Subject: Benchtop machine for two-part glue

Hello,

We build small dispensing machines and sell them through dealers to electronics and lamp assemblers. We need a benchtop three-axis gantry that lays beads of 1:1 epoxy along taught paths, 300 a year. An operator loads parts from the front, clear of the nozzle.

Everything, moving parts included, must stay within 1,000 x 1,000 mm of bench and under a shelf at 950 mm. Two people carry it, so 60 kg at most. Dealers compare travel: at least 450 mm both ways in the plane and 100 mm up and down. We supply it with a work plate of at least 300 x 280 mm, and the nozzle must reach all of it. The plate carries 10 kg and the head 5 kg of customers' equipment. Speeds are 500 mm/s in the plane and 100 mm/s vertically. Paths must repeat within 0.1 mm, and the mix must stay within 5% of 1:1.

It runs indoors on 220 V, 350 W, and shop air at 5 to 7 bar. The glue path must hold 5 bar. Glue will drip, and must not reach the guides. A stop button must cut the drives and shut off the glue. The head must not fall when power fails.

It must take what our dealers stock: 300 ml barrels, 55 mm across with a G1/8 outlet, and mixers 148 mm long, whose 14 mm mouth tapers 1:10 and is held by an M20 x 1.5 nut. Our teach pendant has a nine-pin D plug. Dealers must reach the electrics without tipping the machine.

Works cost should stay below €2,200. We are a machining and sheet-metal shop with €20,000 for tooling, and two fitters without lifting gear.

Regards,
Product manager

**Design reasoning**

## What loads the machine

The table with its work plate is estimated at 3 kg, so 13 kg moves with a full load. At 1 m/s² that takes 13 x 1 = 13 N, plus an allowance of 16 N for the guides: 29 N. The machine then reaches 500 mm/s in 0.5² / (2 x 1) = 125 mm.

The cross carriage, head, glue and customer's 5 kg come to about 11.7 kg, so the table is the harder case. The vertical axis lifts 1.5 + 5 = 6.5 kg, or 64 N.

## What moves, and what stands still

| Layout | At the brief's limits | Result |
|---|---|---|
| Fixed bridge, moving table | 13 kg moves front to back | chosen |
| Moving bridge, fixed table | over 20 kg moves, so over 20 N before friction; it racks unless both sides are driven | more drive parts |
| Arm from one column | 115 N at 500 mm sags 0.043 mm in the arm alone | five times the bridge's sag |

The bridge beam spans 716 mm. Its two 90 x 4 mm flanges, 94 mm apart, give 1.6 million mm⁴; 115 N at mid-span bends it 115 x 716³ / (48 x 70,000 x 1.6 million) = 0.008 mm.

The table travels 500 mm. At the front, the work plate's rear edge is 154 mm ahead of the nozzle, so loading is clear.

## Belts in the plane, a screw for the head

A 10 mm lead screw would need 3,000 rpm for 500 mm/s, where a stepper has little torque left. A 20-tooth pulley on a 3 mm pitch belt moves 60 mm a turn and needs 500 rpm. X and Y share the 2.0 N·m motor, pulley, idler and clamp design. Allowing 1.0 N·m at speed, the force is 1.0 / 0.00955 = 105 N, against 29 N needed.

The motor's shaft, not its torque, sets the limit: it bears 75 N. A 15 mm belt of this pitch should not be set much below 35 N a strand, or 70 N on the shaft at rest. A full table at 3 m/s² would add 13 x 3 + 16 = 55 N and make it 125 N. X and Y therefore have 9 mm belts at 20 N a strand, and the controller holds both axes to 1 m/s²: 2 x 20 + 13 + 16 = 69 N. That leaves only 6 N, so the guides' drag must be measured; above 22 N, the acceleration must come down.

The head gets a 12 mm ball screw of 10 mm lead. Lifting takes 64 x 0.010 / (2π x 0.85) = 0.12 N·m from a 1.2 N·m motor. This screw can run back under load, so the motor has a spring-applied brake. The motor is folded behind the screw by a 1:1 belt, which brings its 1.04 kg back 54 mm toward the beam.

Servos with encoders would report lost steps, but cost more. Steppers with a home sensor on each axis are drawn.

## Keeping the axes true and the guides clean

Each axis runs on two profiled rails with four blocks. These also hold against lift: 100 N at the work plate's side edge, 174 mm out on rails 76 mm apart, pulls the far rail up with 179 N. The rails are 15 mm on Y and 12 mm on X and Z, each against a milled edge 1.5 mm high. Dowels carry squareness from the Y bed through cross members, side members and columns to the beam.

The X and Y carriages are U-shaped. Their webs run inside a fixed cover and their cheeks reach round it, with 1.5 mm beside the Y cover and 2 mm beside the X cover. Drips land on the covers, with no bellows to stiffen. But the Y cover's sides end flush with the bed's lips below, so glue running down them can reach the rails: the cover must overhang the lips.

A runaway carriage meets bumpers before the belt clamp reaches a pulley. On Y the bumper is 2 mm beyond the travel; the nearer pulley is 10 mm beyond it.

## Feeding two glues without pumps

Two metering pumps would fix the ratio, but they cost more and add weight to the carriage. Air pressure on both barrels feeds the glue instead. One regulator gives at most 4 bar to barrels rated for 7. The ratio is trimmed at the outlet stopcocks by weighing shots.

Barrels above the Z housing, with the same tube loops, would put their air tubes near 975 mm, over the shelf limit. They hang at its sides instead and stay out of the vertical stroke.

The valve has a 14 mm piston for each glue. At 5 bar it pushes with 154 mm² x 0.5 = 77 N. A 4 mm stem moves down 5 mm, so that its waist opens a PTFE seat. On closing, the plug re-enters the seat and rises 1.9 mm further, drawing back about 24 mm³; the top screws adjust this. Separate 3 mm passages keep the glues apart until the mixer. Each stem has a glue seal and an air seal, with a weep hole between them to show a leak.

## Making 300 a year

A welded steel frame needs no dies, but is heavier and needs large machining after welding. Castings need patterns and still need milling. Six aluminium profiles put troughs, grooves and cover lips into the section, so milling is left to the seats, joint faces and openings. Left and right members use the same profile, turned end for end. The Y bed is 276 mm wide and needs a large extrusion press.

| Pieces | Material | Process and what it asks |
|---|---|---|
| Side members, columns, beam, Y bed, Y cover, Z housing | 6063-T6 | extruded, sawn, machined; constant section |
| Table, carriages, slider, tool plate, valve blocks | 6061-T6 | milled, mostly in two set-ups |
| Cross members | 6061-T6 | sawn flat bar, tapped |
| Deck panels, flat covers | 5052-H32 | laser-cut, anodised |
| Fascia, rear, bottom, air box, motor covers | DC01, 1.5 mm | laser-cut, bent where needed, powder coated |
| Tray, supply straps, fascia brackets, flags | DC01 | laser-cut, bent where needed, zinc plated |
| Work plate, locators | phenolic laminate | routed |
| Pistons, glands, lantern rings | brass C360 | turned |
| Valve stems | 303 stainless | turned, ground for the seals |
| Valve seats | PTFE | turned, reamed |
| Valve gasket | EPDM | laser-cut |

The 8 mm phenolic work plate weighs about 1.2 kg. In aluminium it would be 2.3 kg, all of it moving.

Guides, screw, motors, drivers, supply, air parts and switches are bought. The motion board is our own.

## Wiring, building and reaching it again

Supply, drivers, relay, fuses and board sit on one tray, to the left and right of the Y bed. The supply takes its screws from below, and under the tray they could be reached only by tipping the machine. So it is screwed to two straps on the bench, and these are screwed down from above at its sides. To change it, its wires and the X motor's lead, which crosses it, are undone first. The X motor's lead climbs the right column. Head cables and three air tubes pass through a chain of 50 mm bend radius on the beam.

The fitters join bed, cross members and side members, then fit the Y drive. The X and Y belts are endless, and get their idlers and clamps on the bench. The left column goes up, the beam's dowels slide into it, and the right column follows. The wired tray comes from below; Z unit, valve and barrels come last. No lift exceeds the finished machine's estimated 52 kg, or 26 kg a fitter. For service the rear panel comes off and the deck panels slide back, once their earth leads are undone.

## Check against the brief

| Target | Verdict |
|---|---|
| 1,000 x 1,000 mm | met: about 900 x 820 mm with carriages against their bumpers, without the mains plug and air hose, which have over 200 mm behind the rear panel and 100 mm at the side |
| Under 950 mm | met: highest tube below 850 mm |
| 60 kg | 52 kg estimated without a guard; to be weighed |
| Travel 450, 450, 100 mm | met: X 550, Y 500, Z 112 mm |
| Work plate 300 x 280 mm, all reached | met: 348 x 312 mm, 312 mm wide between its side notches; from its centre the nozzle reaches 270 mm sideways and 190 mm lengthways, with 174 and 156 mm needed |
| 10 kg and 5 kg; 500 and 100 mm/s | motor torque suffices by calculation; 69 N on a motor shaft that bears 75 N isn't shown, as the guides' drag is a guess; to be tested |
| Repeat within 0.1 mm | to be tested, with a homing run before each path; one microstep is 60 / 6,400 = 0.009 mm |
| Mix within 5% | missed once one glue thickens 5% more than the other; to be tested |
| Glue path at 5 bar | to be tested for leaks |
| 220 V, 350 W | met: 10 A x 24 V / 0.85 = 282 W |
| Air at 5 to 7 bar | to be tested; the valve pushes with 77 N at 5 bar, and the regulator holds the barrels to 4 bar |
| Drips kept off guides | covered from above, but not against glue running down the Y cover; to be tested once that is changed |
| Stop button | missed: it cuts drive power, but shuts the glue valve only while there is air; to be tested |
| Head held without power | brake fitted; it must hold 64 x 0.010 / (2π) = 0.10 N·m, and its rating is to be confirmed; the small drop before it grips is to be tested |
| Barrels, mixer, pendant | met: 55.1 mm rings, G1/8 stopcocks, 14 mm cone at 1:10, M20 x 1.5 thread, nine-pin D socket |
| Electrics reached upright | met: all units on the tray are screwed down from above, the power supply by its straps |
| €2,200; €20,000 tooling | not costed: parts, hours and dies are to be priced before release; pressure feed, steppers, shared belt drives and six profiles serve them |

These weak spots stay open:

- **Ratio:** it shifts if one glue thickens more than the other, so shots must be weighed again. Holding 5% without that takes two metering pumps: will the buyer bear their cost and weight?
- **Belts:** under a full table, one strand can go slack near the motor. The slack is estimated at 0.3 mm, against 3.7 mm to jump a tooth. A 9 mm belt also stretches 15 / 9 = 1.7 times as far as a 15 mm one under the same force, which counts against the 0.1 mm. Pulling a full table toward the motor can put 69 N on the shaft, which bears 75 N, so its bearings are to be tested. The stretch is to be worked out; if it is too much, the pulley needs an outboard bearing and a wider, tighter belt.
- **Lost steps:** no axis has an encoder, so an error lasts until the next homing. Encoders would cure this, if the costing leaves room for them.
- **Stop circuit:** its relay is not safety-rated, and the barrels stay under pressure until the hand valve vents them. The valve pistons have no springs and need air to close. It needs a safety relay with two contactors, a valve that vents the barrels whenever the stop circuit opens, and closing springs. The springs' force, and room for all these parts, are to be worked out.
- **Guarding:** the front is open, so the installation needs its own guard. We must supply it: a hood within the size limits that lifts off for carrying, with a front door that opens the stop circuit. Each loading then costs a homing run and refilling both barrels with air.
- **Nozzle:** its stroke ends 1 mm below the work plate's surface. This allows touching off, but a wrong path can press the mixer into the plate, so the controller needs a lower limit set at touching off.

## Open front, charged barrels

The model that follows has neither the hood nor the changes to the stop circuit and Y cover named above. All hold up its release; the pumps wait for the buyer's answer.

design.py (build123d, millimetres) builds the pieces and their assembly, and ends with product, the parts list, where each made piece names the folder of its shop programs. Part 1 of 4:

FILE: design.py
"""Benchtop three-axis gantry that dispenses two-component glue: Y table, X carriage, Z head."""
import functools
import math
from collections import defaultdict
from contextlib import contextmanager
from types import SimpleNamespace as Sizes

from build123d import *


# ---------------------------------------------------------------- standards
PITCH = {3: 0.5, 4: 0.7, 5: 0.8, 6: 1.0, 8: 1.25, 9.728: 0.907}
CORE = {3: 2.5, 4: 3.3, 5: 4.2, 6: 5.0, 8: 6.8, 9.728: 8.8}
CLEARANCE = {3: 3.4, 4: 4.5, 5: 5.5, 6: 6.6, 8: 9.0}
COUNTERBORE = {3: 6.0, 4: 7.5}
CAP_HEAD = {3: (5.5, 2.5), 4: (7, 3), 5: (8.5, 4), 6: (10, 5)}  # ISO 4762: head, key
CLINCH = {3: (4.2, 6.3, 1.5), 4: (5.4, 7.9, 2)}  # hole, body, height
G18 = 9.728  # G1/8 pipe thread
LEAD_IN, ACCESS_D = 0.3, 11
SHEET, BEND_R, PLATE = 1.5, 1.5, 8
MOTOR_W, MOTOR_PITCH, MOTOR_PILOT, MOTOR_FLANGE, MOTOR_SHAFT = 57, 47.14, 38.1, 5, 21  # NEMA 23
MOTOR_L, Z_MOTOR_L, BRAKE_L, MOTOR_PLUG = 76, 56, 28, 7  # the socket lies in the rear end cap
MGN15 = Sizes(w=15, h=10, pitch=40, top=16, block=(42, 32, 12), holes=(20, 25), deep=4, screw="M3x12")
MGN12 = Sizes(w=12, h=8, pitch=25, top=13, block=(34.7, 27, 10), holes=(15, 20), deep=3.5, screw="M3x8")
RAIL_SINK, WEB_SINK, SLIDER_SINK = 4.5, 3, 4
SHOULDER, DOWEL_SEAT = 1.5, 6  # the datum edge of a rail; a blind dowel hole
TEETH, BELT_PITCH, PULLEY_D, PULLEY_FLANGE, PULLEY_HUB, BELT_BACK = 20, 3, 18.34, 23, 8, 1.2  # HTD 3M
SCREW_D, SCREW_LEAD, NUT_D, NUT_PCD, NUT_FLANGE = 12, 10, 24, 32, 10  # ball screw 1210

EAST, WEST, BACK, FORE, UP, DOWN = (1, 0, 0), (-1, 0, 0), (0, 1, 0), (0, -1, 0), (0, 0, 1), (0, 0, -1)
CUT = Mode.SUBTRACT


def both(half, middle=0):
    return middle - half, middle + half


def grid(xs, ys, zs):
    """All points with these coordinates; each is one number or several."""
    xs, ys, zs = (v if isinstance(v, (tuple, list)) else [v] for v in (xs, ys, zs))
    return [(x, y, z) for x in xs for y in ys for z in zs]


def row(count, pitch, middle=0):
    return [middle + (k - (count - 1) / 2) * pitch for k in range(count)]


# ---------------------------------------------------------------- base
HALF, DECK, UNDER, FRONT = 358, 140, 30, 16
DEPTH = 700
SIDE_W, SIDE_H, SIDE_L, SIDE_WALL, SIDE_FLOOR, SIDE_RIB = 30, DECK - UNDER, DEPTH - SHEET - FRONT, 4, 8, 9
SIDE_SLOT, SIDE_PORT, SIDE_PORTS_Z = 15, 23, (25, 95)
DECK_T, GROOVE, GROOVE_LIP, GROOVE_DEPTH = 3, 3.5, 2.6, 5
CROSS_Y, CROSS_W, CROSS_H, CROSS_BOLTS, BED_BOLT = (150, 605), 20, 40, (-10, -30), 19
FOOT_IN, FEET_Y, BOTTOM_IN, BOTTOM_SCREWS_Y = 20, (70, 650), 12, (30, 250, 470, 685)
FASCIA_HALF, FASCIA_R, SLOPE_DEEP, SLOPE_HIGH, PANEL_Y = 360, 3, 45, 38, -35
FASCIA = [(FRONT - 0.2, 0), (0, 0), (-SLOPE_DEEP, -SLOPE_HIGH), (-SLOPE_DEEP, -61), (PANEL_Y, -70),
          (PANEL_Y, -SIDE_H - SHEET), (FRONT - 0.2, -SIDE_H - SHEET)]
SLOPE = Plane((0, -SLOPE_DEEP / 2, -SLOPE_HIGH / 2), EAST, (0, -SLOPE_HIGH, SLOPE_DEEP))
PURGE_X, RESET_X, STOP_X, START_X = row(4, 58, 216)
BUTTON_D, STOP_D, ROCKER_X, ROCKER_Z, ROCKER_HOLE = 19, 16, 280, -91, (28, 22)
CHEEK_SCREW_Y, CHEEK_SCREWS_Z = -24, (-50, -98)
INLET_X, FAN_X, PENDANT_X, EARTH_X, VENT_X, REAR_Z = 250, -200, -100, 190, 110, 45
INLET_HOLE, INLET_PITCH, FAN_PITCH, PENDANT_PITCH = (28, 32), 40, 50, 25  # IEC 60320 C14, 60 mm fan, DE-9
FASCIA_EARTH, BOTTOM_EARTH_Y, CLIPS_Y, CLIP_Z = (240, -8), 650, row(3, 180, 300), 60
BOND_X, DECK_EARTH, SIDE_EARTH = 290, SIDE_L / 2 - 7, (670, 102)
TRAY_Y, TRAY_W, TRAY_D, TRAY_H, TRAY_SCREWS = 380, 600, 380, 14, ((-270, 0, 270), both(200))
SUPPLY_AT, SUPPLY_HOLES, RELAY_AT, RELAY_PITCH = (225, 72), (50, 150), (180, -105), 60
STRAP, STRAP_PITCH = (148, 20), 132  # two under the supply, screwed down at its sides
FUSES_AT, FUSES_PITCH, FUSES = (195, -162), 96, dict(zip(("X", "Y", "Z", "relay", "power", "stop"), row(6, 13)))
DRIVER_X, DRIVERS_Y, DRIVER_PITCH = -220, dict(zip("ZXY", row(3, 95, 55))), 112
BOARD_AT, BOARD, BOARD_HOLES, STANDOFF = (DRIVER_X, -132), (150, 100, 1.6), ((-70, 0, 70), both(45)), 10
BOARD_PLUGS = {"Z drive": (-52, 42), "Y drive": (-20, 42), "X drive": (20, 42), "pendant": (52, 42), "power": (67, 18),
               "relay": (67, -2), "fan": (67, -22), "buttons": (48, -42), "Y home": (18, -42), "X home": (-20, -42),
               "Z home": (-52, -42), "stop": (31, -42), "valve": (-67, -20), "brake": (-67, 20)}

# ---------------------------------------------------------------- belt axes: x along the travel, z up from the trough's floor
FLOOR, RIDE, BELT_Z, BELT_W = 6, 28, 9, 9
BELT_MID = BELT_Z + BELT_W / 2
Y_AXIS = Sizes(name="Y", guide=MGN15, rail=640, gauge=38, blocks=40, motor=295, idler=-287, home=-256, at=-223, ends=(-250, 250),
               length=120, cheek=(59.5, 68), high=21, bolt=4, bolts=37.5, dowel=12.5, notch=10)
X_AXIS = Sizes(name="X", guide=MGN12, rail=695, gauge=27.5, blocks=30, motor=322, idler=-323, home=-286, at=-280, ends=(-280, 270),
               length=96, cheek=(41, 51), high=15, bolt=5, bolts=15, dowel=0, notch=0)
Y_BUMPERS, BUMPER_NOTCH = (both(7), RIDE + 5), both(18)  # two at each end reach into a notch of the saddle's web
FORK_TAIL, FORK_THROAT, FORK_CHEEK, FORK_H, FORK_LOCK = -30, -14, 7, 27, (-6, 15)
IDLER_L, IDLER_GAP, AXLE_L, ANCHOR = 12, 0.5, 26, 6
JAW_L, JAW_H, JAW_BOLTS, JAW_SCREWS, BACKING_T = 31, 19.5, (6, 4), (11, -4), 3
JAW_GAP, JAW_GROOVE = BELT_BACK - 0.2, (1.7, 1.1)  # tight on the belt's back and on its teeth of 1.75 x 1.2
FLAG_Y, FLAG_W, FLAG_L, FLAG_T, FLAG_HOLES, SENSOR_HOLES, SENSOR_WAY = -16, 14, 22, 1, (both(4), 8), (7, 15), 31
BED_Y, BED_L, BED_HALF, BED_TOP, COVER_HALF, COVER_TOP = 350, 668, 138, 12, 58, 46
COVER_PORT, END_SCREW, END_T, END_BLOCK, END_BOLT = (53.5, 41), (42, 18.5), 2, (12, 49, 39), 20
TABLE, TABLE_PITCH, TABLE_DOWELS = (180, 220, 10), 25, [(-62.5, -87.5), (37.5, 87.5)]  # the fixture seats one way only
FIXTURE, NOTCH, FIXTURE_SCREWS, FIXTURE_PIN = (348, 312, 8), (18, 64), (both(50), both(100)), 133
LOCATOR_AT, LOCATOR_LEG, LOCATOR_T, LOCATOR_SINK, LOCATOR_HOLES = (63, 52), 68, 6, 3, [(15, 32), (32, 15)]

# ---------------------------------------------------------------- bridge
COLUMN_W, COLUMN_D, COLUMN_Y, COLUMN_WALL, TOP = 34, 100, 544, 4, 488
COLUMN_BOLTS_Y, COLUMN_BOLTS_Z, COLUMN_DOWELS, CAP_PORTS = (-16, 34), (55, 110), both(38), (27, (-32, 20))
DUCT_Y, DUCT_Z, DUCT_D, UPPER_DUCT_Y, MOTOR_DUCT = 5, 82, 22, 20, 21  # cable ways
BEAM_Y, BEAM_Z, BEAM_LOW, BEAM_BACK, BEAM_PORTS = 531, 438, -48, -63, (-41, 41)
BEAM_WALL, MOTOR_WINDOW, BEAM_DOWELS = 4, 30.5, (both(26.5), 4)
X_COVER_H, X_COVER_T, X_COVER_SCREWS = 78, 2, (29.5, both(15.5))
X_BUMPER, BEAM_EXIT_X, HOOD_SCREWS = (-43.5, both(17)), -335, (both(22), both(41))
LINK, LINK_H, CHAIN_W, CHAIN_IN, CHAIN_R, CHAIN_Y = 25, 20, 40, 30, 50, 574
CHAIN_X, LYING, ROLLING, CHAIN_END_X, CHAIN_SCREWS = -275, 12, 20, 36, (-26, both(8))
CHAIN_PAD = 0.5  # the end brackets lift the links clear of their seats
BOX, BOX_Y, BOX_Z = (72, 100, 198), 476, 295
GAUGE_Z, VENT_VALVE_Z, REGULATOR_Z, GAUGE_D, VENT_VALVE_D, REGULATOR_D = 146, 99, 51, 40, 12, 30
REGULATOR_W, REGULATOR_L, REGULATOR_PORT = 40, 56, 40
BOX_OUTLETS, BOX_INLET, BOX_SCREWS = [(-2, 24), (-7, 44), (-12, 64)], (82, 170), (25, (20, 80))
BOX_BOLTS, BOX_DUCT, SOLENOID_Y, SOLENOID_Z, SOLENOID_HOLES = ((60, 76), (30, 160)), (72, 75), 80, 115, both(15)

# ---------------------------------------------------------------- head: from the middle of the Z housing's lower rear edge
Z_FOOT, Z_HALF, Z_LENGTH, Z_WALL, Z_SIDE, Z_FRONT, Z_COVER_HALF, Z_COVER_SCREW, Z_TRAVEL = 340, 48.5, 285, 6, -31, -41, 38, 13.5, 112
Z_BACK = BEAM_Y - RIDE - X_AXIS.high
Z_GAUGE, Z_LAND, Z_RAIL, Z_RAIL_AT, SCREW_Y, Z_MOTOR_Y = 28, 21.5, 220, 111, -23, 31
Z_END_SCREWS = [(s * x, y) for s in (-1, 1) for x, y in ((45.5, -26), (44.5, -3.5))]
SLIDER_TOP, SLIDER_L, SLIDER_FRONT, SLIDER_CHEEK, Z_BLOCKS, NUT_BOSS = 206, 81, -40, -45, (-68, -32), 14
BEARING_Z, BEARING_H, BEARING_BOLTS, RETAINER_SCREW, Z_BUMPER_X, LOCK_THREAD = 230, 18, (both(16), 6), 15.5, 27, 13
NUT_PLAY, BEARING_SHIM, RETAINER_T = 0.5, 0.3, 3
Z_FLAG, Z_SENSOR, Z_PULLEY, Z_BELT_W, BELT_WAY, Z_TAKE_UP = (-29, -22), 225, 263, 9, 24, 1.5
MOUNT_Z, MOUNT_T, MOUNT_HALF, MOUNT_BOLT, MOUNT_SCREWS, Z_HOOD_BACK, Z_HOOD_VENT = 260, 10, 31, 13, (19, 44), 65, 10
Z_LEADS = MOTOR_PLUG - Z_MOTOR_L, -Z_MOTOR_L - BRAKE_L / 2  # motor and brake
TOOL_PLATE, TOOL_Z, TOOL_SCREW, TOOL_ROWS = (106, 198), 11, 46.5, row(4, 35, 133.5)
TOOL_DOWEL, VALVE_DOWELS = sum(TOOL_ROWS[2:]) / 2, [(-8, -5), (8, -27)]
UPRIGHT_Z, UPRIGHT, UPRIGHT_SCREWS, RING_SCREW = 212, (50, 117), (45, 58), 16
BARREL_X, BARREL_Y, BARREL_Z, BARREL_D, BARREL_L, CAP_H, RING_END, RING_HALF = 95, -17, 203, 55, 217, 32, 37, 33
PINCH_X, PINCH_SINK, SLIT, SLIT_Y, BARREL_BORE = 32.5, 7, 1.5, 12, 47
SPLITTERS_AT = [(16, 30, 347), (29, 30, 358), (42, 30, 353)]  # barrels, open, shut
VALVE_Z, VALVE_W, VALVE_D, VALVE_SPACER, STEM_X = 173, 40, 30, 10, 9
CYLINDER_H, BODY_H, OUTLET_H, GASKET, VALVE_BOLTS, AIR_PORTS, GLUE_PORT = 41, 32, 13.5, 0.5, (-6, -20), (10, 30), -17
PISTON_D, GROOVE_D, STEM_D, STROKE, GLAND_H, PISTON_L, TIES = 14, 11.5, 4, 5, 6, 20, (both(15), both(10.5))
NOSE_D, NOSE_PITCH, NOSE_L, MIXER_L, STAND_OFF = 20, 1.5, 12, 148, 1
GASKET_T, SEAL_BORE, WAIST = 0.6, STEM_D - 0.03, (2.4, 3.5, 9.5)
STEM_L, STEM_PILOT, STEM_THREAD, STEM_RELIEF = 53.5, 3, 7, (2.3, 1.3)
PLUG_CONE, SEAL_CONE, VALVE_SINK = (3.4, 2.4), 3, 2.5
BELL_D, BELL_L, BELL_TAPER, MIXER_GAP = 14, 10, 0.1, 1  # the cone in the mixer's mouth
NOSE = [(17.6, 0), (17.6, -3), (NOSE_D, -3), (NOSE_D, 1 - NOSE_L), (NOSE_D - 2, -NOSE_L),
        *((BELL_D + BELL_TAPER * (MIXER_GAP - z), -NOSE_L - z) for z in (0, BELL_L))]
PISTON = [(8, 0), (8, 7), (PISTON_D - 0.1, 7), (PISTON_D - 0.1, 10), (GROOVE_D, 10), (GROOVE_D, 12), (PISTON_D - 0.1, 12),
          (PISTON_D - 0.1, 15), (8, 15), (8, PISTON_L)]
CUP_D, CUP_Z, CUP_FLOOR, WEEP_Z = 8, -10, 1.5, -4
LANTERN = [(STEM_D + 0.2, 1.95), (CUP_D - 0.1, 1.95), (CUP_D - 0.1, 0.75), (6.5, 0.75)]  # half of it
GLAND_D, GLAND_FLANGE, GLAND_BORE = 15, 17, 13  # the wider mouth takes the piston's ring past the lower port
GLAND = [(6.5, -2), (GLAND_FLANGE - 0.1, -2), (GLAND_FLANGE - 0.1, 0), (GLAND_D - 0.06, 0), (GLAND_D - 0.06, 2), (GLAND_D - 2.5, 2),
         (GLAND_D - 2.5, 4), (GLAND_D - 0.06, 4), (GLAND_D - 0.06, GLAND_H - 0.5), (GLAND_D - 1, GLAND_H), (STEM_D + 0.2, GLAND_H),
         (STEM_D + 0.2, 0), (6.5, 0)]

# ================================================================ features
DRILLED = []


def piece(make):
    """Builds a piece once, and keeps its hole table for the shop."""
    @functools.cache
    @functools.wraps(make)
    def built(*sizes):
        DRILLED.clear()
        part = make(*sizes)
        built.holes = list(DRILLED)
        return part
    return built


def level(axis, at):
    """The sketch plane across an axis. Its coordinates are X: (y, z), Y: (x, z), Z: (x, y)."""
    return {"X": Plane.YZ.offset(at), "Y": Plane.XZ.offset(-at), "Z": Plane.XY.offset(at)}[axis]


def contour(points, mode=Mode.ADD):
    """A polygon in the open sketch; a third number rounds that corner."""
    with BuildSketch(mode=Mode.PRIVATE) as shape:
        Polygon(*[p[:2] for p in points], align=None)
        for x, y, radius in (p for p in points if len(p) == 3 and p[2]):
            fillet(shape.vertices().sort_by_distance((x, y, 0))[0], radius)
    add(shape.sketch, mode=mode)


def pull(sketch, axis, span, mode=Mode.ADD):
    extrude(sketch.sketch, amount=max(span) - min(span), dir={"X": EAST, "Y": BACK, "Z": UP}[axis], mode=mode)


def prism(axis, points, span, mode=Mode.ADD):
    with BuildSketch(level(axis, min(span)), mode=Mode.PRIVATE) as sketch:
        contour(points)
    pull(sketch, axis, span, mode)


def block(xs, ys, zs, mode=Mode.ADD, r=0, axis="Z"):
    """A rectangular boss or pocket, its edges along the axis rounded by r."""
    (u0, u1), (v0, v1), span = {"X": (ys, zs, xs), "Y": (xs, zs, ys), "Z": (xs, ys, zs)}[axis]
    prism(axis, [(u0, v0, r), (u1, v0, r), (u1, v1, r), (u0, v1, r)], span, mode)


def rod(d, span, at=((0, 0),), axis="Z", mode=Mode.ADD, sides=0):
    """Round bosses or openings; with sides, polygons of d across flats."""
    with BuildSketch(level(axis, min(span)), mode=Mode.PRIVATE) as sketch:
        with Locations(*[p[:2] for p in at]):
            RegularPolygon(d / 2, sides, major_radius=False) if sides else Circle(d / 2)
    pull(sketch, axis, span, mode)


def slots(centres, width, span, at, axis="Z", turn=0):
    with BuildSketch(level(axis, min(span)), mode=Mode.PRIVATE) as sketch:
        with Locations(*[p[:2] for p in at]):
            SlotCenterToCenter(centres, width, rotation=turn)
    pull(sketch, axis, span, CUT)


def turned(points, mode=Mode.ADD):
    """A body of revolution about Z, from (diameter, z) points."""
    with BuildSketch(Plane.XZ, mode=Mode.PRIVATE) as sketch:
        contour([(p[0] / 2, *p[1:]) for p in points])
    revolve(sketch.sketch, Axis.Z, mode=mode)


def mirrored(half):
    return half + [(-p[0], *p[1:]) for p in reversed(half)]


def extrusion(axis, outside, span, void=(), ports=()):
    """An aluminium profile. A screw port is (u, v, thread, the angle toward which it is open)."""
    with BuildSketch(level(axis, min(span)), mode=Mode.PRIVATE) as sketch:
        contour(outside)
        if void:
            contour(void, CUT)
        for u, v, size, angle in ports:
            boss = CORE[size] / 2 + size / 2 + 0.8
            with Locations(Location((u, v), angle)):
                Circle(boss)
                if void:
                    Rectangle(boss, 2 * boss, align=(Align.MAX, Align.CENTER))
                Circle(CORE[size] / 2, mode=CUT)
                Rectangle(boss + 0.2, CORE[size] / 2, align=(Align.MIN, Align.CENTER), mode=CUT)
    pull(sketch, axis, span)


def beside(line, away, t, r):
    """The line of a bent sheet moved to its left, with the radius that each bend has there."""
    ways = [(Vector(b) - Vector(a)).normalized() for a, b in zip(line, line[1:])]
    points = []
    for p, a, b in zip(line, ways[:1] + ways, ways + ways[-1:]):
        q, turn = Vector(p) + Vector(-a.Y - b.Y, a.X + b.X) * (away / (1 + a.dot(b))), a.cross(b).Z
        points.append((q.X, q.Y, 0 if abs(turn) < 1e-6 else r + t - away if turn > 0 else r + away))
    return points


def bent(axis, line, span, t=SHEET, r=BEND_R):
    """Sheet bent along a line; the metal lies to the line's left."""
    prism(axis, beside(line, 0, t, r) + beside(line, t, t, r)[::-1], span)


def drill(points, way, d, depth, through=False, tap=0, thread=0, bore=None, sink=0, fit=False, flat=False):
    """Holes from the points along way. bore: a counterbore (diameter, depth); sink: a 90 degree mouth; fit: reamed or bored."""
    mouth, end = (bore[0] if bore else tap or d), depth + 0.3 * through
    steps = [(sink, 0), (mouth, (sink - mouth) / 2)] if sink else [(mouth, 0)]
    if bore or tap:
        steps += [(mouth, bore[1] if bore else thread), (d, bore[1] if bore else thread)]
    point = 0 if flat or through else d / 2 * math.tan(math.radians(20))
    with BuildPart(mode=Mode.PRIVATE) as tool:
        turned([(0, 0), *steps, (d, end), (0, end + point)])
    DRILLED.append(Sizes(points=points, way=way, d=d, depth=depth, through=through, tap=tap, thread=thread, bore=bore,
                         sink=sink, fit=fit, flat=flat, before=solids()[0]))
    with Locations(*[Plane(p, z_dir=way) for p in points]):
        add(tool.part, mode=CUT)


def opening(d, points, way, thick):
    drill(points, way, d, thick, through=True)


def clear(size, points, way, thick, bore=0, sunk=False):
    """Clearance holes: plain, counterbored so deep, or countersunk for ISO 10642."""
    drill(points, way, CLEARANCE[size], thick, True, bore=(COUNTERBORE[size], bore) if bore else None, sink=2.24 * size * sunk)


def tapped(size, points, way, length, through=False):
    thread = length + 2 * PITCH[size] * through
    drill(points, way, CORE[size], thread + (2 if through else 3) * PITCH[size], tap=size, thread=thread)


def reamed(d, points, way, depth, through=False, flat=True):
    """A seat with a lead-in chamfer; a blind one has a flat floor, or ends in the drill's point."""
    drill(points, way, d, depth, through, sink=d + 2 * LEAD_IN, fit=True, flat=flat and not through)


def dowel_seats(d, points, way, depth):
    """Blind reamed holes, with chip room under the reamer."""
    drill(points, way, round(d - 0.3, 1), depth + 1, flat=True)
    reamed(d, points, way, depth)


# ================================================================ base
def side_member(s):
    """Origin at the lower outer corner of the front end; s is -1 on the left."""
    h, groove = SIDE_H, SIDE_H - GROOVE_LIP
    t_slot = [(SIDE_SLOT + u, h - z) for u, z in mirrored([(3, 0), (3, 2.5), (5.5, 2.5), (5.5, 7)])]
    outside = [(0, 0, 1), (SIDE_W, 0, 1), (SIDE_W, groove - GROOVE), (SIDE_W - GROOVE_DEPTH, groove - GROOVE),
               (SIDE_W - GROOVE_DEPTH, groove), (SIDE_W, groove), (SIDE_W, h), *t_slot, (0, h, 2)]
    ribs = [(u, z - UNDER + dz) for z in COLUMN_BOLTS_Z[::-1] for u, dz in ((SIDE_WALL, 9), (SIDE_RIB, 6), (SIDE_RIB, -6), (SIDE_WALL, -9))]
    void = [(SIDE_WALL, SIDE_FLOOR, 1), (SIDE_W - SIDE_WALL, SIDE_FLOOR, 1), (SIDE_W - SIDE_WALL, h - 10), (SIDE_WALL, h - 10, 1), *ribs]
    handed = lambda points: [(-s * p[0], *p[1:]) for p in points]
    along = lambda ys, start=0: [start + y - FRONT for y in ys]
    cross_z = [DECK - BED_TOP - FLOOR + z - UNDER for z in CROSS_BOLTS]
    with BuildPart() as p:
        extrusion("Y", handed(outside), (0, SIDE_L), handed(void), [(-s * SIDE_PORT, z, 5, 90 - 90 * s) for z in SIDE_PORTS_Z])
        opening(ACCESS_D, grid(0, along(CROSS_Y), cross_z), (-s, 0, 0), SIDE_RIB)
        clear(6, grid(-s * SIDE_W, along(CROSS_Y), cross_z), (s, 0, 0), SIDE_WALL)
        reamed(5.02, grid(-s * SIDE_W, along(CROSS_Y), sum(cross_z) / 2), (s, 0, 0), SIDE_WALL, True)
        tapped(4, grid(-s * SIDE_W, SIDE_EARTH[0] - FRONT, SIDE_EARTH[1] - UNDER), (s, 0, 0), SIDE_WALL, True)
        tapped(6, grid(0, along(COLUMN_BOLTS_Y, COLUMN_Y), [z - UNDER for z in COLUMN_BOLTS_Z]), (-s, 0, 0), SIDE_RIB, True)
        reamed(4.98, grid(0, along(COLUMN_DOWELS, COLUMN_Y), DUCT_Z - UNDER), (-s, 0, 0), SIDE_WALL, True)
        opening(DUCT_D, grid(0, along([DUCT_Y], COLUMN_Y), DUCT_Z - UNDER), (-s, 0, 0), SIDE_W)
        tapped(8, grid(-s * FOOT_IN, along(FEET_Y), 0), UP, SIDE_FLOOR, True)
        tapped(4, grid(-s * BOTTOM_IN, along(BOTTOM_SCREWS_Y), 0), UP, SIDE_FLOOR, True)
        tapped(5, grid(-s * SIDE_PORT, 0, SIDE_PORTS_Z), BACK, 13)
        tapped(5, grid(-s * SIDE_PORT, SIDE_L, SIDE_PORTS_Z), FORE, 13)
    return p.part


@piece
def make_left_side_member():
    return side_member(-1)


@piece
def make_right_side_member():
    return side_member(1)


@piece
def make_cross_member():
    half = HALF - SIDE_W
    with BuildPart() as p:
        block(both(half), both(CROSS_W / 2), (-CROSS_H, 0))
        for s in (-1, 1):
            tapped(6, grid(s * half, 0, CROSS_BOLTS), (-s, 0, 0), 15)
            reamed(4.98, grid(s * half, 0, -CROSS_H / 2), (-s, 0, 0), DOWEL_SEAT, flat=False)
        tapped(5, grid(both(BED_BOLT), 0, 0), DOWN, 12)
        reamed(4.98, grid(0, 0, 0), DOWN, DOWEL_SEAT, flat=False)
        tapped(4, grid((EARTH_X, *both(BOND_X)), CROSS_W / 2, -CROSS_H / 2), FORE, 9)
    return p.part


def rail_holes(guide, length, middle=0):
    return row(int((length - 10) // guide.pitch) + 1, guide.pitch, middle)


def motor_holes(x, y, z):
    return grid(both(MOTOR_PITCH / 2, x), both(MOTOR_PITCH / 2, y), z)


def rail_seats(guide, gauge):
    """From where to where each seat is milled out of its land. The rail is pushed outward against the edge that is left."""
    return [(s * (gauge - guide.w / 2 - 0.5), s * (gauge + guide.w / 2)) for s in (-1, 1)]


def axis_holes(axis):
    """What bed and beam share: the seats of motor, rails, idler fork and home sensor."""
    seat = RIDE - axis.guide.top
    reamed(MOTOR_PILOT + 0.1, grid(axis.motor, 0, 0), DOWN, FLOOR, True)
    for ys in rail_seats(axis.guide, axis.gauge):
        block(both(HALF), ys, (seat, seat + SHOULDER), CUT)
    tapped(3, grid(rail_holes(axis.guide, axis.rail), both(axis.gauge), seat), DOWN, 7.5)
    tapped(4, motor_holes(axis.motor, 0, -FLOOR), UP, 8.5)
    tapped(3, grid(axis.idler + FORK_LOCK[0], both(FORK_LOCK[1]), 0) + grid([axis.home + x for x in SENSOR_HOLES], FLAG_Y, 0), DOWN, FLOOR, True)
    opening(8, grid(axis.home + SENSOR_WAY, FLAG_Y, 0), DOWN, FLOOR)


@piece
def make_y_bed():
    groove = BED_TOP - GROOVE_LIP
    half = [(33, -FLOOR, 1), (33, 6, 1), (58, 6), (60, 8), (122, 8, 1), (122, -FLOOR), (126, -FLOOR), (126, 3, 1), (BED_HALF, 3),
            (BED_HALF, groove - GROOVE), (BED_HALF - GROOVE_DEPTH, groove - GROOVE), (BED_HALF - GROOVE_DEPTH, groove), (BED_HALF, groove),
            (BED_HALF, BED_TOP), (COVER_HALF, BED_TOP), (COVER_HALF, RIDE - 1), (COVER_HALF - 3, RIDE - 1), (COVER_HALF - 3, BED_TOP + SHOULDER),
            (30, BED_TOP + SHOULDER), (30, BED_TOP - 1), (28, BED_TOP - 1), (28, 0)]  # trough and ribs
    with BuildPart() as p:
        extrusion("X", mirrored(half), both(BED_L / 2))
        axis_holes(Y_AXIS)
        clear(5, grid([y - BED_Y for y in CROSS_Y], both(BED_BOLT), 0), DOWN, FLOOR)
        reamed(5.02, grid([y - BED_Y for y in CROSS_Y], 0, 0), DOWN, FLOOR, True)
        tapped(4, grid(both((BED_L - END_BLOCK[0]) / 2), both(END_BOLT), 0), DOWN, FLOOR, True)
    return p.part


@piece
def make_deck_panel():
    with BuildPart() as p:
        block(both((HALF - SIDE_W - BED_HALF) / 2 + GROOVE_DEPTH - 0.6), both(SIDE_L / 2 - 0.3), (0, DECK_T), r=1)
        opening(4, grid(0, DECK_EARTH, DECK_T), DOWN, DECK_T)  # earth stud, under the rear panel's lip
    return p.part


@piece
def make_fascia():
    on_slope = lambda xs: [tuple(SLOPE.from_local_coords((x, 0, 0))) for x in xs]
    with BuildPart() as p:
        bent("X", FASCIA, both(FASCIA_HALF), r=FASCIA_R)
        block(both(ROCKER_HOLE[0] / 2, ROCKER_X), both(3, PANEL_Y), both(ROCKER_HOLE[1] / 2, ROCKER_Z), CUT)
        opening(BUTTON_D + 0.2, on_slope((PURGE_X, RESET_X, START_X)), tuple(-SLOPE.z_dir), SHEET)
        opening(STOP_D + 0.2, on_slope([STOP_X]), tuple(-SLOPE.z_dir), SHEET)
        opening(4, grid(*FASCIA_EARTH, -SIDE_H), DOWN, SHEET)  # earth stud
    return p.part


@piece
def make_fascia_cheek():
    with BuildPart() as p:
        prism("X", beside(FASCIA, SHEET + 0.1, SHEET, FASCIA_R), both(SHEET / 2))
        clear(4, grid(SHEET / 2, CHEEK_SCREW_Y, CHEEK_SCREWS_Z), WEST, SHEET)
    return p.part


def fascia_bracket(s):
    out = s * (FASCIA_HALF - SHEET - HALF)
    with BuildPart() as p:
        bent("Z", [(out, CHEEK_SCREW_Y - FRONT - 7), (out, 0), (-s * (SIDE_W + 10), 0)][::s], (4, 68))
        block((-s * 8, -s * (SIDE_W + 10)), (-SHEET, 0), (60, SIDE_H - 2))
        slots(2, CLEARANCE[5], (-SHEET, 0), grid(-s * SIDE_PORT, SIDE_PORTS_Z, 0), "Y")  # set to the welded fascia's width
        opening(CLINCH[4][0], grid(out, CHEEK_SCREW_Y - FRONT, [SIDE_H + z for z in CHEEK_SCREWS_Z]), (-s, 0, 0), SHEET)
    return p.part


@piece
def make_left_fascia_bracket():
    return fascia_bracket(-1)


@piece
def make_right_fascia_bracket():
    return fascia_bracket(1)


@piece
def make_rear_panel():
    top, wall = SIDE_H + SHEET + BEND_R, (-SHEET, 0)
    with BuildPart() as p:
        bent("X", [(0, -SHEET), (0, top), (-13.5, top)], both(HALF))
        block(both(INLET_HOLE[0] / 2, INLET_X), wall, both(INLET_HOLE[1] / 2, REAR_Z), CUT, 2, "Y")
        block(both(9, PENDANT_X), wall, both(5.5, REAR_Z), CUT, 2, "Y")
        for x in row(7, 7.5):
            slots(2 * math.sqrt(27 ** 2 - x ** 2) - 4, 4, wall, [(FAN_X + x, REAR_Z)], "Y", 90)
        slots(50, 4, wall, grid(row(10, 9, VENT_X), REAR_Z, 0), "Y", 90)
        clear(3, grid(both(INLET_PITCH / 2, INLET_X) + both(PENDANT_PITCH / 2, PENDANT_X), 0, REAR_Z), FORE, SHEET)
        clear(4, grid(both(FAN_PITCH / 2, FAN_X), 0, both(FAN_PITCH / 2, REAR_Z)), FORE, SHEET)
        opening(4, grid(EARTH_X, 0, REAR_Z), FORE, SHEET)
        clear(5, grid(both(HALF - SIDE_PORT), 0, SIDE_PORTS_Z), FORE, SHEET)
    return p.part


@piece
def make_bottom_panel():
    along = lambda ys: [y - TRAY_Y for y in ys]
    with BuildPart() as p:
        block(both(HALF), along((FRONT, FRONT + SIDE_L - 0.2)), (-SHEET, 0), r=2)
        clear(4, grid(both(HALF - BOTTOM_IN), along(BOTTOM_SCREWS_Y), 0) + grid(*TRAY_SCREWS, 0), DOWN, SHEET)
        clear(8, grid(both(HALF - FOOT_IN), along(FEET_Y), 0), DOWN, SHEET)
        opening(4, grid(EARTH_X, along([BOTTOM_EARTH_Y]), 0), DOWN, SHEET)
    return p.part


def supply_holes(z):
    return grid(both(SUPPLY_HOLES[0] / 2, SUPPLY_AT[0]), both(SUPPLY_HOLES[1] / 2, SUPPLY_AT[1]), z)


def strap_holes(z):
    """Where the supply's straps are screwed to the tray."""
    return grid(both(STRAP_PITCH / 2, SUPPLY_AT[0]), both(SUPPLY_HOLES[1] / 2, SUPPLY_AT[1]), z)


def unit_holes(z):
    """Where drivers, relay and fuse box are screwed to the tray."""
    return (grid(both(DRIVER_PITCH / 2, DRIVER_X), list(DRIVERS_Y.values()), z) + grid(both(RELAY_PITCH / 2, RELAY_AT[0]), RELAY_AT[1], z)
            + grid(both(FUSES_PITCH / 2, FUSES_AT[0]), FUSES_AT[1], z))


def board_holes(z):
    return [(BOARD_AT[0] + x, BOARD_AT[1] + y, z) for x, y, _ in grid(*BOARD_HOLES, 0)]


@piece
def make_tray():
    with BuildPart() as p:
        bent("X", mirrored([(TRAY_D / 2 + 18, SHEET - TRAY_H), (TRAY_D / 2, SHEET - TRAY_H), (TRAY_D / 2, 0)]), both(TRAY_W / 2))
        opening(ACCESS_D, supply_holes(0), DOWN, SHEET)  # room for the screw heads under the straps
        opening(CLINCH[4][0], unit_holes(0) + strap_holes(0) + grid(*TRAY_SCREWS, SHEET - TRAY_H), DOWN, SHEET)
        opening(CLINCH[3][0], board_holes(0), DOWN, SHEET)
    return p.part


@piece
def make_supply_strap():
    with BuildPart() as p:
        block(both(STRAP[0] / 2), both(STRAP[1] / 2), (0, SHEET), r=2)
        clear(4, grid(both(SUPPLY_HOLES[0] / 2) + both(STRAP_PITCH / 2), 0, SHEET), DOWN, SHEET)
    return p.part


@piece
def make_motion_board():
    with BuildPart() as p:
        block(both(BOARD[0] / 2), both(BOARD[1] / 2), (0, BOARD[2]))
        opening(3.2, grid(*BOARD_HOLES, 0), UP, BOARD[2])
    return p.part


# ================================================================ Y cover and table
@piece
def make_end_block():
    t, half, h = END_BLOCK
    with BuildPart() as p:
        prism("X", mirrored([(27.5, 0), (27.5, BED_TOP + SHOULDER + 0.5), (half, BED_TOP + SHOULDER + 0.5), (half, h)]), (0, t))
        clear(4, grid(t / 2, both(END_BOLT), h), DOWN, h, bore=5)
        clear(4, grid(0, 0, BELT_MID), EAST, t, bore=t - ANCHOR)
        tapped(4, grid(0, both(END_SCREW[0]), END_SCREW[1]) + grid(0, *Y_BUMPERS), EAST, t, True)
    return p.part


@piece
def make_end_plate():
    with BuildPart() as p:
        block((-END_T, 0), both(COVER_HALF), (BED_TOP + 0.4, COVER_TOP), r=1.5, axis="X")
        clear(3, grid(0, both(COVER_PORT[0]), COVER_PORT[1]), WEST, END_T)
        clear(4, grid(0, both(END_SCREW[0]), END_SCREW[1]), WEST, END_T)
    return p.part


@piece
def make_y_cover():
    lip, (y, z) = RIDE + PLATE + 1, COVER_PORT
    half = [(COVER_HALF - 2, COVER_TOP - 2, 3), (COVER_HALF - 2, lip), (COVER_HALF, lip), (COVER_HALF, COVER_TOP, 2)]
    with BuildPart() as p:
        extrusion("X", mirrored(half), both(BED_L / 2), ports=[(y, z, 3, 215), (-y, z, 3, -35)])
        for s in (-1, 1):
            tapped(3, grid(s * BED_L / 2, both(y), z), (-s, 0, 0), 10)
    return p.part


def block_holes(axis, z):
    along, across = axis.guide.holes
    return [p for x, y, _ in grid(both(axis.blocks), both(axis.gauge), 0) for p in grid(both(along / 2, x), both(across / 2, y), z)]


def cheek_bolts(axis, z):
    return grid(both(axis.bolts), both(sum(axis.cheek) / 2), z)


def cheek_dowels(axis, z):
    return [(s * axis.dowel, s * sum(axis.cheek) / 2, z) for s in (-1, 1)]


def carriage(axis):
    """A U whose web rides on four blocks under the cover, and whose cheeks reach round it."""
    inner, outer = axis.cheek
    with BuildPart() as p:
        prism("X", mirrored([(outer, 0), (outer, axis.high), (inner, axis.high), (inner, PLATE)]), both(axis.length / 2))
        if axis.notch:
            for end in both(axis.length / 2):
                block(both(axis.notch, end), BUMPER_NOTCH, (0, PLATE), CUT, 4.5)
        clear(3, block_holes(axis, PLATE), DOWN, PLATE, bore=WEB_SINK)
        clear(4, grid(both(JAW_BOLTS[0]), JAW_BOLTS[1], PLATE), DOWN, PLATE, bore=4.2)
        tapped(3, grid(FLAG_HOLES[0], FLAG_Y + FLAG_HOLES[1], 0), UP, 5)
        tapped(axis.bolt, cheek_bolts(axis, axis.high), DOWN, 10)
        reamed(3.98, cheek_dowels(axis, axis.high), DOWN, axis.high, True)
    return p.part


@piece
def make_saddle():
    return carriage(Y_AXIS)


@piece
def make_table():
    w, d, t = TABLE
    across = lambda points: [(-y, x, z) for x, y, z in points]
    with BuildPart() as p:
        block(both(w / 2), both(d / 2), (0, t), r=5)
        tapped(4, grid(row(7, TABLE_PITCH), row(9, TABLE_PITCH), t), DOWN, t, True)
        clear(4, across(cheek_bolts(Y_AXIS, t)), DOWN, t, bore=6)
        reamed(4.02, across(cheek_dowels(Y_AXIS, t)), DOWN, t, True)
        reamed(5.98, [(*at, t) for at in TABLE_DOWELS], DOWN, t, True)
    return p.part


@piece
def make_fixture_plate():
    x, y, t = FIXTURE[0] / 2, FIXTURE[1] / 2, FIXTURE[2]
    deep, half = x - NOTCH[0], NOTCH[1] / 2
    with BuildPart() as p:
        prism("Z", mirrored([(x, -y, 3), (x, -half, 1), (deep, -half, 4.5), (deep, half, 4.5), (x, half, 1), (x, y, 3)]), (0, t))
        clear(4, grid(*FIXTURE_SCREWS, t), DOWN, t, bore=4.5)
        for u, v in LOCATOR_HOLES:
            tapped(3, grid(both(LOCATOR_AT[0] + u), both(LOCATOR_AT[1] + v), t), DOWN, t, True)
        reamed(3.97, grid(0, FIXTURE_PIN, t), DOWN, t, True)
        drill([(*at, 0) for at in TABLE_DOWELS], UP, 6.1, 5, sink=6.7, flat=True)
    return p.part


@piece
def make_locator():
    with BuildPart() as p:
        with BuildSketch() as outline:
            with BuildLine():
                Polyline((4, LOCATOR_LEG), (0, LOCATOR_LEG), (0, 0), (LOCATOR_LEG, 0), (LOCATOR_LEG, 4))
                RadiusArc((LOCATOR_LEG, 4), (4, LOCATOR_LEG), -140)
            make_face()
            fillet(outline.vertices().sort_by_distance((0, 0, 0))[0], 12)
        extrude(amount=LOCATOR_T)
        clear(3, [(*at, LOCATOR_T) for at in LOCATOR_HOLES], DOWN, LOCATOR_T, bore=LOCATOR_SINK)
    return p.part


# ================================================================ belt drive, the same on X and Y
@piece
def make_idler_fork():
    """The axle slides in from below once the belt lies round the idler, and the trough's floor shuts it in."""
    with BuildPart() as p:
        block((FORK_TAIL, 7), both(10), (0, FORK_H))
        block((FORK_THROAT, 12), both(10), (FORK_CHEEK, FORK_H - FORK_CHEEK), CUT)
        block((FORK_TAIL, 7), both(20), (0, FORK_CHEEK))
        slots(5, CLEARANCE[3], (0, FORK_CHEEK), grid(FORK_LOCK[0], both(FORK_LOCK[1]), 0))
        opening(4.5, grid(0, 0, 0), UP, FORK_H)  # to push the axle out
        reamed(5.02, grid(0, 0, 0), UP, AXLE_L + 0.2)
        tapped(4, grid(FORK_TAIL, 0, BELT_MID), EAST, FORK_THROAT - FORK_TAIL, True)
    return p.part


def sleeve(bore, outside, length):
    with BuildPart() as p:
        turned([(bore, 0), (outside, 0), (outside, length), (bore, length)])
    return p.part


@piece
def make_belt_jaw():
    face = PULLEY_D / 2
    with BuildPart() as p:
        block(both(JAW_L / 2), (-1, face), (-JAW_H, 0))
        slots(20, JAW_GROOVE[0], (face - JAW_GROOVE[1], face), grid(row(10, BELT_PITCH), -20.5, 0), "Y", 90)
        tapped(4, grid(both(JAW_BOLTS[0]), JAW_BOLTS[1], 0), DOWN, 8)
        tapped(3, grid(both(JAW_SCREWS[0]), face, JAW_SCREWS[1]), FORE, face + 1, True)
    return p.part


@piece
def make_belt_backing():
    t = JAW_GAP + BACKING_T
    with BuildPart() as p:
        prism("X", [(0, -0.2), (0, -9.6), (JAW_GAP, -9.6), (JAW_GAP, -JAW_H), (t, -JAW_H), (t, -0.2)], both(JAW_L / 2))
        clear(3, grid(both(JAW_SCREWS[0]), t, JAW_SCREWS[1]), FORE, t, sunk=True)
    return p.part


@piece
def make_home_flag():
    with BuildPart() as p:
        bent("X", [(13, 0), (-FLAG_T / 2, 0), (-FLAG_T / 2, -FLAG_L)], both(FLAG_W / 2), FLAG_T, FLAG_T)
        clear(3, grid(*FLAG_HOLES, 0), DOWN, FLAG_T)
    return p.part


# ================================================================ bridge
def column(s):
    """Origin at the foot of the inner face; s is -1 on the left."""
    w, d, h, wall, mid = COLUMN_W, COLUMN_D / 2, TOP - UNDER, COLUMN_WALL, BEAM_Z - UNDER
    flutes = [(u, y + dy) for y in (30, -30) for u, dy in ((0, 1), (0.8, 0), (0, -1))]
    outside = [(0, -d, 1.5), (w, -d, 1.5), (w, d, 1.5), (0, d, 1.5), *flutes]
    void = [(ANCHOR, wall - d), (w - 8, wall - d, 1), (w - 8, 11 - d, 1), (w - wall, 11 - d), (w - wall, d - wall, 1), (ANCHOR, d - wall, 1)]
    handed = lambda points: [(s * p[0], *p[1:]) for p in points]
    rows = [z - UNDER for z in COLUMN_BOLTS_Z] + [mid + z for z in BEAM_PORTS]
    beam_dowels = grid(0, BEAM_Y - BEAM_DOWELS[1] - COLUMN_Y, [mid + z for z in BEAM_DOWELS[0]])
    outward, inward = (s, 0, 0), (-s, 0, 0)
    with BuildPart() as p:
        extrusion("Z", handed(outside), (0, h), handed(void), [(s * CAP_PORTS[0], y, 4, 90 + 90 * s) for y in CAP_PORTS[1]])
        clear(6, grid(0, COLUMN_BOLTS_Y, rows), outward, ANCHOR)
        opening(ACCESS_D, grid(s * w, COLUMN_BOLTS_Y, rows), inward, wall)
        reamed(5.02, grid(0, COLUMN_DOWELS, DUCT_Z - UNDER) + beam_dowels, outward, ANCHOR, True)
        opening(DUCT_D, grid(0, DUCT_Y, DUCT_Z - UNDER), outward, ANCHOR)
        tapped(4, grid(0, X_BUMPER[0], [mid + z for z in X_BUMPER[1]]), outward, ANCHOR, True)
        tapped(3, grid(s * X_COVER_SCREWS[0], -d, [mid + z for z in X_COVER_SCREWS[1]]), BACK, 7)
        opening(6, grid(s * 13, -d, both(X_COVER_H / 2 + 0.5, mid)), BACK, wall)
        tapped(4, grid(s * CAP_PORTS[0], CAP_PORTS[1], h), DOWN, 10)
        tapped(4, grid(s * CAP_PORTS[0], CAP_PORTS[1], 0), UP, 10)
        if s < 0:  # the cables' way into the beam, the belt's tension screw and the air box
            on_box = lambda ys, zs: [(-w, BOX_Y + y - COLUMN_Y, BOX_Z + z - UNDER) for _, y, z in grid(0, ys, zs)]
            opening(DUCT_D, grid(0, UPPER_DUCT_Y, mid), outward, ANCHOR)
            clear(4, grid(0, BEAM_Y - BELT_MID - COLUMN_Y, mid), outward, ANCHOR)
            opening(8, grid(-w, BEAM_Y - BELT_MID - COLUMN_Y, mid), inward, 12)
            tapped(4, on_box(*BOX_BOLTS), inward, wall, True)
            opening(8, on_box(*BOX_DUCT), inward, wall)
        else:  # the X motor's lead comes out under the motor's cover
            opening(14, grid(MOTOR_DUCT, d, mid), FORE, wall)
    return p.part


@piece
def make_left_column():
    return column(-1)


@piece
def make_right_column():
    return column(1)


@piece
def make_column_cap():
    with BuildPart() as p:
        block((0, COLUMN_W), both(COLUMN_D / 2), both(END_T / 2), r=1.5)
        clear(4, grid(*CAP_PORTS, END_T / 2), DOWN, END_T)
    return p.part


@piece
def make_beam():
    low, top, back, lip, land = BEAM_LOW, TOP - BEAM_Z, BEAM_BACK, RIDE - 1, RIDE - MGN12.top + SHOULDER
    outside = [(low, back, 1.5), (top, back, 1.5), (top, lip, 1.5), (43, lip), (43, lip - 3), (top - BEAM_WALL, lip - 3), (top - BEAM_WALL, land),
               *mirrored([(21, land), (21, 0)]), (low + BEAM_WALL, land), (low + BEAM_WALL, lip - 3), (-42, lip - 3), (-42, lip), (low, lip, 1.5)]
    void = [(low + BEAM_WALL, back + BEAM_WALL, 1), (top - BEAM_WALL, back + BEAM_WALL, 1), (top - BEAM_WALL, 7, 5), *mirrored([(32, 7), (32, -FLOOR, 1)]), (low + BEAM_WALL, 7, 3)]
    front, rear = (BEAM_Y - COLUMN_Y - y for y in COLUMN_BOLTS_Y)
    ports = [(y, front, 6, -90) for y in BEAM_PORTS] + [(y, rear, 6, 180 * (y > 0)) for y in BEAM_PORTS]
    with BuildPart() as p:
        extrusion("X", outside, both(HALF), void, ports)
        block(both(MOTOR_WINDOW, X_AXIS.motor), both(MOTOR_WINDOW), (back, back + BEAM_WALL), CUT, 4.5)  # the motor's way in
        axis_holes(X_AXIS)
        for s in (-1, 1):
            tapped(6, grid(s * HALF, BEAM_PORTS, (front, rear)), (-s, 0, 0), 16)
            reamed(4.98, grid(s * HALF, *BEAM_DOWELS), (-s, 0, 0), DOWEL_SEAT, flat=False)
        tapped(3, grid([X_AXIS.motor + x for x in HOOD_SCREWS[0]], HOOD_SCREWS[1], back), UP, 4.5, True)
        tapped(3, grid(CHAIN_X + CHAIN_SCREWS[0], top, [BEAM_Y - CHAIN_Y + y for y in CHAIN_SCREWS[1]]), FORE, BEAM_WALL, True)
        opening(14, grid(BEAM_EXIT_X, top, BEAM_Y - COLUMN_Y - UPPER_DUCT_Y), FORE, BEAM_WALL)
    return p.part


@piece
def make_beam_cover():
    with BuildPart() as p:
        block(both(HALF + COLUMN_W), (-X_COVER_T, 0), both(X_COVER_H / 2), r=1, axis="Y")
        clear(3, grid(both(HALF + X_COVER_SCREWS[0]), 0, X_COVER_SCREWS[1]), FORE, X_COVER_T)
    return p.part


@piece
def make_x_motor_cover():
    """It covers the motor's end, its plug, and the grommet in the column's back."""
    h, half, end = 24, 33, HALF + COLUMN_W - 1 - X_AXIS.motor
    with BuildPart() as p:
        bent("X", mirrored([(47, SHEET), (half, SHEET), (half, h)]), (3 - half, end - 3))
        bent("Y", [(end, 0.5), (end, h), (-half, h), (-half, 0.5)], both(half - 3))
        clear(3, grid(*HOOD_SCREWS, 0), UP, SHEET)
    return p.part


@piece
def make_x_carriage():
    return carriage(X_AXIS)


@piece
def make_air_box_hood():
    """It carries all the air parts, and is piped on the bench through its open side and rear."""
    x, d, h, corner = BOX[0] / 2, BOX[1], BOX[2], SHEET + BEND_R
    with BuildPart() as p:
        bent("X", [(d, h), (0, h), (0, 0), (d, 0)], (corner - x, x))
        bent("Z", [(-x, d), (-x, 0), (x, 0)], (corner, h - corner))
        block((-x, SHEET - x), (corner + 2, d), (0, h))
        for zs in ((0, SHEET), (h - SHEET, h)):
            block((SHEET + 0.5 - x, x), (corner + 2, d), zs)
        for hole, z in ((GAUGE_D, GAUGE_Z), (VENT_VALVE_D, VENT_VALVE_Z), (REGULATOR_D, REGULATOR_Z)):
            opening(hole + 0.4, grid(0, 0, z), BACK, SHEET)
        opening(12.4, [(*at, h) for at in BOX_OUTLETS], DOWN, SHEET)
        opening(12.4, grid(-x, *BOX_INLET), EAST, SHEET)
        clear(3, grid(-x, SOLENOID_Y, [SOLENOID_Z + z for z in SOLENOID_HOLES]), EAST, SHEET)
        clear(3, grid(*BOX_SCREWS, (SHEET, h)), DOWN, SHEET)
    return p.part

@piece
def make_air_box_back():
    x, d, h, corner = BOX[0] / 2, BOX[1], BOX[2], SHEET + BEND_R
    with BuildPart() as p:
        bent("Y", [(x - 18, SHEET), (x, SHEET), (x, h - SHEET), (x - 18, h - SHEET)], (corner + 0.2, d - corner))
        bent("Z", [(x, corner + 0.2), (x, d), (SHEET + 0.5 - x, d)], (SHEET + corner, h - SHEET - corner))
        opening(CLINCH[3][0], grid(*BOX_SCREWS, (2 * SHEET, h - SHEET)), DOWN, SHEET)
        clear(4, grid(x, *BOX_BOLTS), WEST, SHEET)
        opening(8, [(x, *BOX_DUCT), (x, BEAM_Y - BELT_MID - BOX_Y, BEAM_Z - BOX_Z)], WEST, SHEET)  # cable; key for the X belt's tension
    return p.part


# ================================================================ Z unit
def on_housing(points):
    """Points of the X carriage's cheeks, on the inner face of the Z housing's back."""
    return [(x, -FLOOR, BEAM_Z + y - Z_FOOT) for x, y, _ in points]


def nut_holes(z):
    return grid(both(NUT_PCD / 2 * math.cos(math.radians(30))), both(NUT_PCD / 4, SCREW_Y), z)


def slider_holes(y):
    along, across = MGN12.holes
    return [p for x, _, z in grid(both(Z_GAUGE), 0, Z_BLOCKS) for p in grid(both(across / 2, x), y, both(along / 2, z))]


@piece
def make_z_housing():
    land = -FLOOR - SHOULDER
    half = [(Z_HALF, 0, 1), (Z_HALF, Z_SIDE, 1), (Z_HALF - Z_WALL, Z_SIDE, 1), (Z_HALF - Z_WALL, land, 1), (Z_LAND, land), (Z_LAND, -FLOOR)]
    with BuildPart() as p:
        extrusion("Z", mirrored(half), (0, Z_LENGTH))
        block(both(BELT_WAY), (land, 0), (MOUNT_Z + MOUNT_T, Z_LENGTH + 10), CUT, 4.5, "Y")  # the belt's way
        clear(5, on_housing(cheek_bolts(X_AXIS, 0)), BACK, FLOOR, sunk=True)
        reamed(4.02, on_housing(cheek_dowels(X_AXIS, 0)), BACK, FLOOR, True)
        for xs in rail_seats(MGN12, Z_GAUGE):
            block(xs, (land, -FLOOR), (0, Z_LENGTH), CUT)
        tapped(3, grid(both(Z_GAUGE), -FLOOR, rail_holes(MGN12, Z_RAIL, Z_RAIL_AT)), BACK, FLOOR, True)
        tapped(4, grid(BEARING_BOLTS[0], -FLOOR, BEARING_Z + BEARING_BOLTS[1]), BACK, FLOOR, True)
        clear(4, grid(both(MOUNT_BOLT), -FLOOR, MOUNT_Z + MOUNT_T / 2), BACK, FLOOR)
        for s in (-1, 1):
            tapped(4, grid(s * Z_HALF, BARREL_Y, [UPRIGHT_Z + z for z in UPRIGHT_SCREWS]), (-s, 0, 0), Z_WALL, True)
        tapped(3, grid(-Z_HALF, Z_FLAG[1], [Z_SENSOR + z for z in SENSOR_HOLES]), EAST, Z_WALL, True)
        opening(6, grid(Z_HALF, Z_FLAG[1], [Z_SENSOR + z for z in SENSOR_HOLES]), WEST, Z_WALL)  # the driver's way to the sensor
        tapped(3, [(*at, 0) for at in Z_END_SCREWS], UP, 9)
        tapped(3, [(*at, Z_LENGTH) for at in Z_END_SCREWS], DOWN, 9)
    return p.part


def z_end_plate():
    block(both(Z_HALF), (Z_FRONT, 0), (0, PLATE), r=1)
    opening(3.2, [(*at, PLATE) for at in Z_END_SCREWS], DOWN, PLATE)
    tapped(3, grid(both(Z_COVER_SCREW), Z_FRONT, PLATE / 2), BACK, 8)


@piece
def make_z_top_plate():
    with BuildPart() as p:
        z_end_plate()
    return p.part


@piece
def make_z_bottom_plate():
    with BuildPart() as p:
        z_end_plate()
        reamed(15.99, grid(0, SCREW_Y, PLATE), DOWN, 5)  # 688 bearing
        drill(grid(0, SCREW_Y, PLATE), DOWN, 13, 6, flat=True)
        tapped(4, grid(Z_BUMPER_X, SCREW_Y - 5, PLATE), DOWN, PLATE, True)
    return p.part


@piece
def make_z_cover():
    with BuildPart() as p:
        block(both(Z_COVER_HALF), (-SHEET, 0), both(Z_LENGTH / 2 + PLATE), r=1, axis="Y")
        clear(3, grid(both(Z_COVER_SCREW), 0, both((Z_LENGTH + PLATE) / 2)), FORE, SHEET)
    return p.part


@piece
def make_z_slider():
    back = -FLOOR - MGN12.top
    half = [(41.5, back), (41.5, Z_SIDE - 1), (52, Z_SIDE - 1), (52, SLIDER_CHEEK), (42, SLIDER_CHEEK), (42, SLIDER_FRONT)]
    with BuildPart() as p:
        prism("Z", mirrored(half), (-SLIDER_L, 0))
        block(both(20), (back, -FLOOR - 2), (-NUT_BOSS, 0))
        block(both(13), (SCREW_Y - 13, back), (-SLIDER_L - 10, -NUT_BOSS), CUT, 4.5, "Y")
        clear(3, slider_holes(SLIDER_FRONT), BACK, back - SLIDER_FRONT, bore=SLIDER_SINK)
        tapped(4, grid(both(TOOL_SCREW), SLIDER_CHEEK, [TOOL_Z + z - SLIDER_TOP for z in TOOL_ROWS[2:]]), BACK, 8)
        reamed(3.98, grid(both(TOOL_SCREW), SLIDER_CHEEK, TOOL_Z + TOOL_DOWEL - SLIDER_TOP), BACK, Z_SIDE - 1 - SLIDER_CHEEK, True)
        reamed(NUT_D + NUT_PLAY, grid(0, SCREW_Y, 0), DOWN, NUT_BOSS + 4, True)
        tapped(4, nut_holes(0), DOWN, 8)
        tapped(3, grid([Z_FLAG[0] + x for x in FLAG_HOLES[0]], Z_FLAG[1] - FLAG_HOLES[1], 0), DOWN, 6)
    return p.part


@piece
def make_bearing_block():
    back = -FLOOR - SCREW_Y
    with BuildPart() as p:
        block((-21, Z_BUMPER_X + 6), (-15, back), (0, BEARING_H), r=1)
        opening(18, grid(0, 0, BEARING_H), DOWN, BEARING_H)
        reamed(22, grid(0, 0, BEARING_H), DOWN, 14)  # two 608 bearings
        tapped(3, grid(both(RETAINER_SCREW), 0, BEARING_H), DOWN, 5.5)
        tapped(4, grid(Z_BUMPER_X, -5, 0), UP, 7)
        clear(4, grid(BEARING_BOLTS[0], -15, BEARING_BOLTS[1]), BACK, back + 15, bore=2.5)
    return p.part


@piece
def make_bearing_retainer():
    with BuildPart() as p:
        block(both(20.5), both(14), (0, RETAINER_T), r=3)
        opening(18, grid(0, 0, 0), UP, RETAINER_T)
        clear(3, grid(both(RETAINER_SCREW), 0, 0), UP, RETAINER_T)
    return p.part


@piece
def make_z_motor_plate():
    chain_y, screw_x, waist = CHAIN_Y - Z_BACK, CHAIN_END_X + CHAIN_SCREWS[0], Z_MOTOR_Y + 29.5
    tongue = [(screw_x + 9, waist, 4.5), (screw_x + 9, chain_y + CHAIN_W / 2, 2), (screw_x - 12, chain_y + CHAIN_W / 2, 2), (screw_x - 12, waist, 4.5)]
    with BuildPart() as p:
        prism("Z", [(-MOUNT_HALF, 0), (MOUNT_HALF, 0), (MOUNT_HALF, waist, 2), *tongue, (-MOUNT_HALF, waist, 2)], (0, MOUNT_T))
        slots(Z_TAKE_UP, MOTOR_PILOT + 0.3, (0, MOUNT_T), [(0, Z_MOTOR_Y)], turn=90)  # the motor slides to tension its belt
        opening(4 + Z_TAKE_UP, motor_holes(0, Z_MOTOR_Y, 0), UP, MOUNT_T)
        tapped(3, grid(screw_x, [chain_y + y for y in CHAIN_SCREWS[1]], 0), UP, MOUNT_T, True)
        opening(4.2, grid(MOUNT_HALF, Z_MOTOR_Y, Z_PULLEY + PULLEY_HUB / 2 - MOUNT_Z), WEST, MOUNT_HALF - MOTOR_PILOT / 2)  # the key's way to the pulley
        tapped(4, grid(both(MOUNT_BOLT), 0, MOUNT_T / 2), BACK, 10)
        for s in (-1, 1):
            tapped(3, grid(s * MOUNT_HALF, MOUNT_SCREWS, MOUNT_T / 2), (-s, 0, 0), 6)
    return p.part
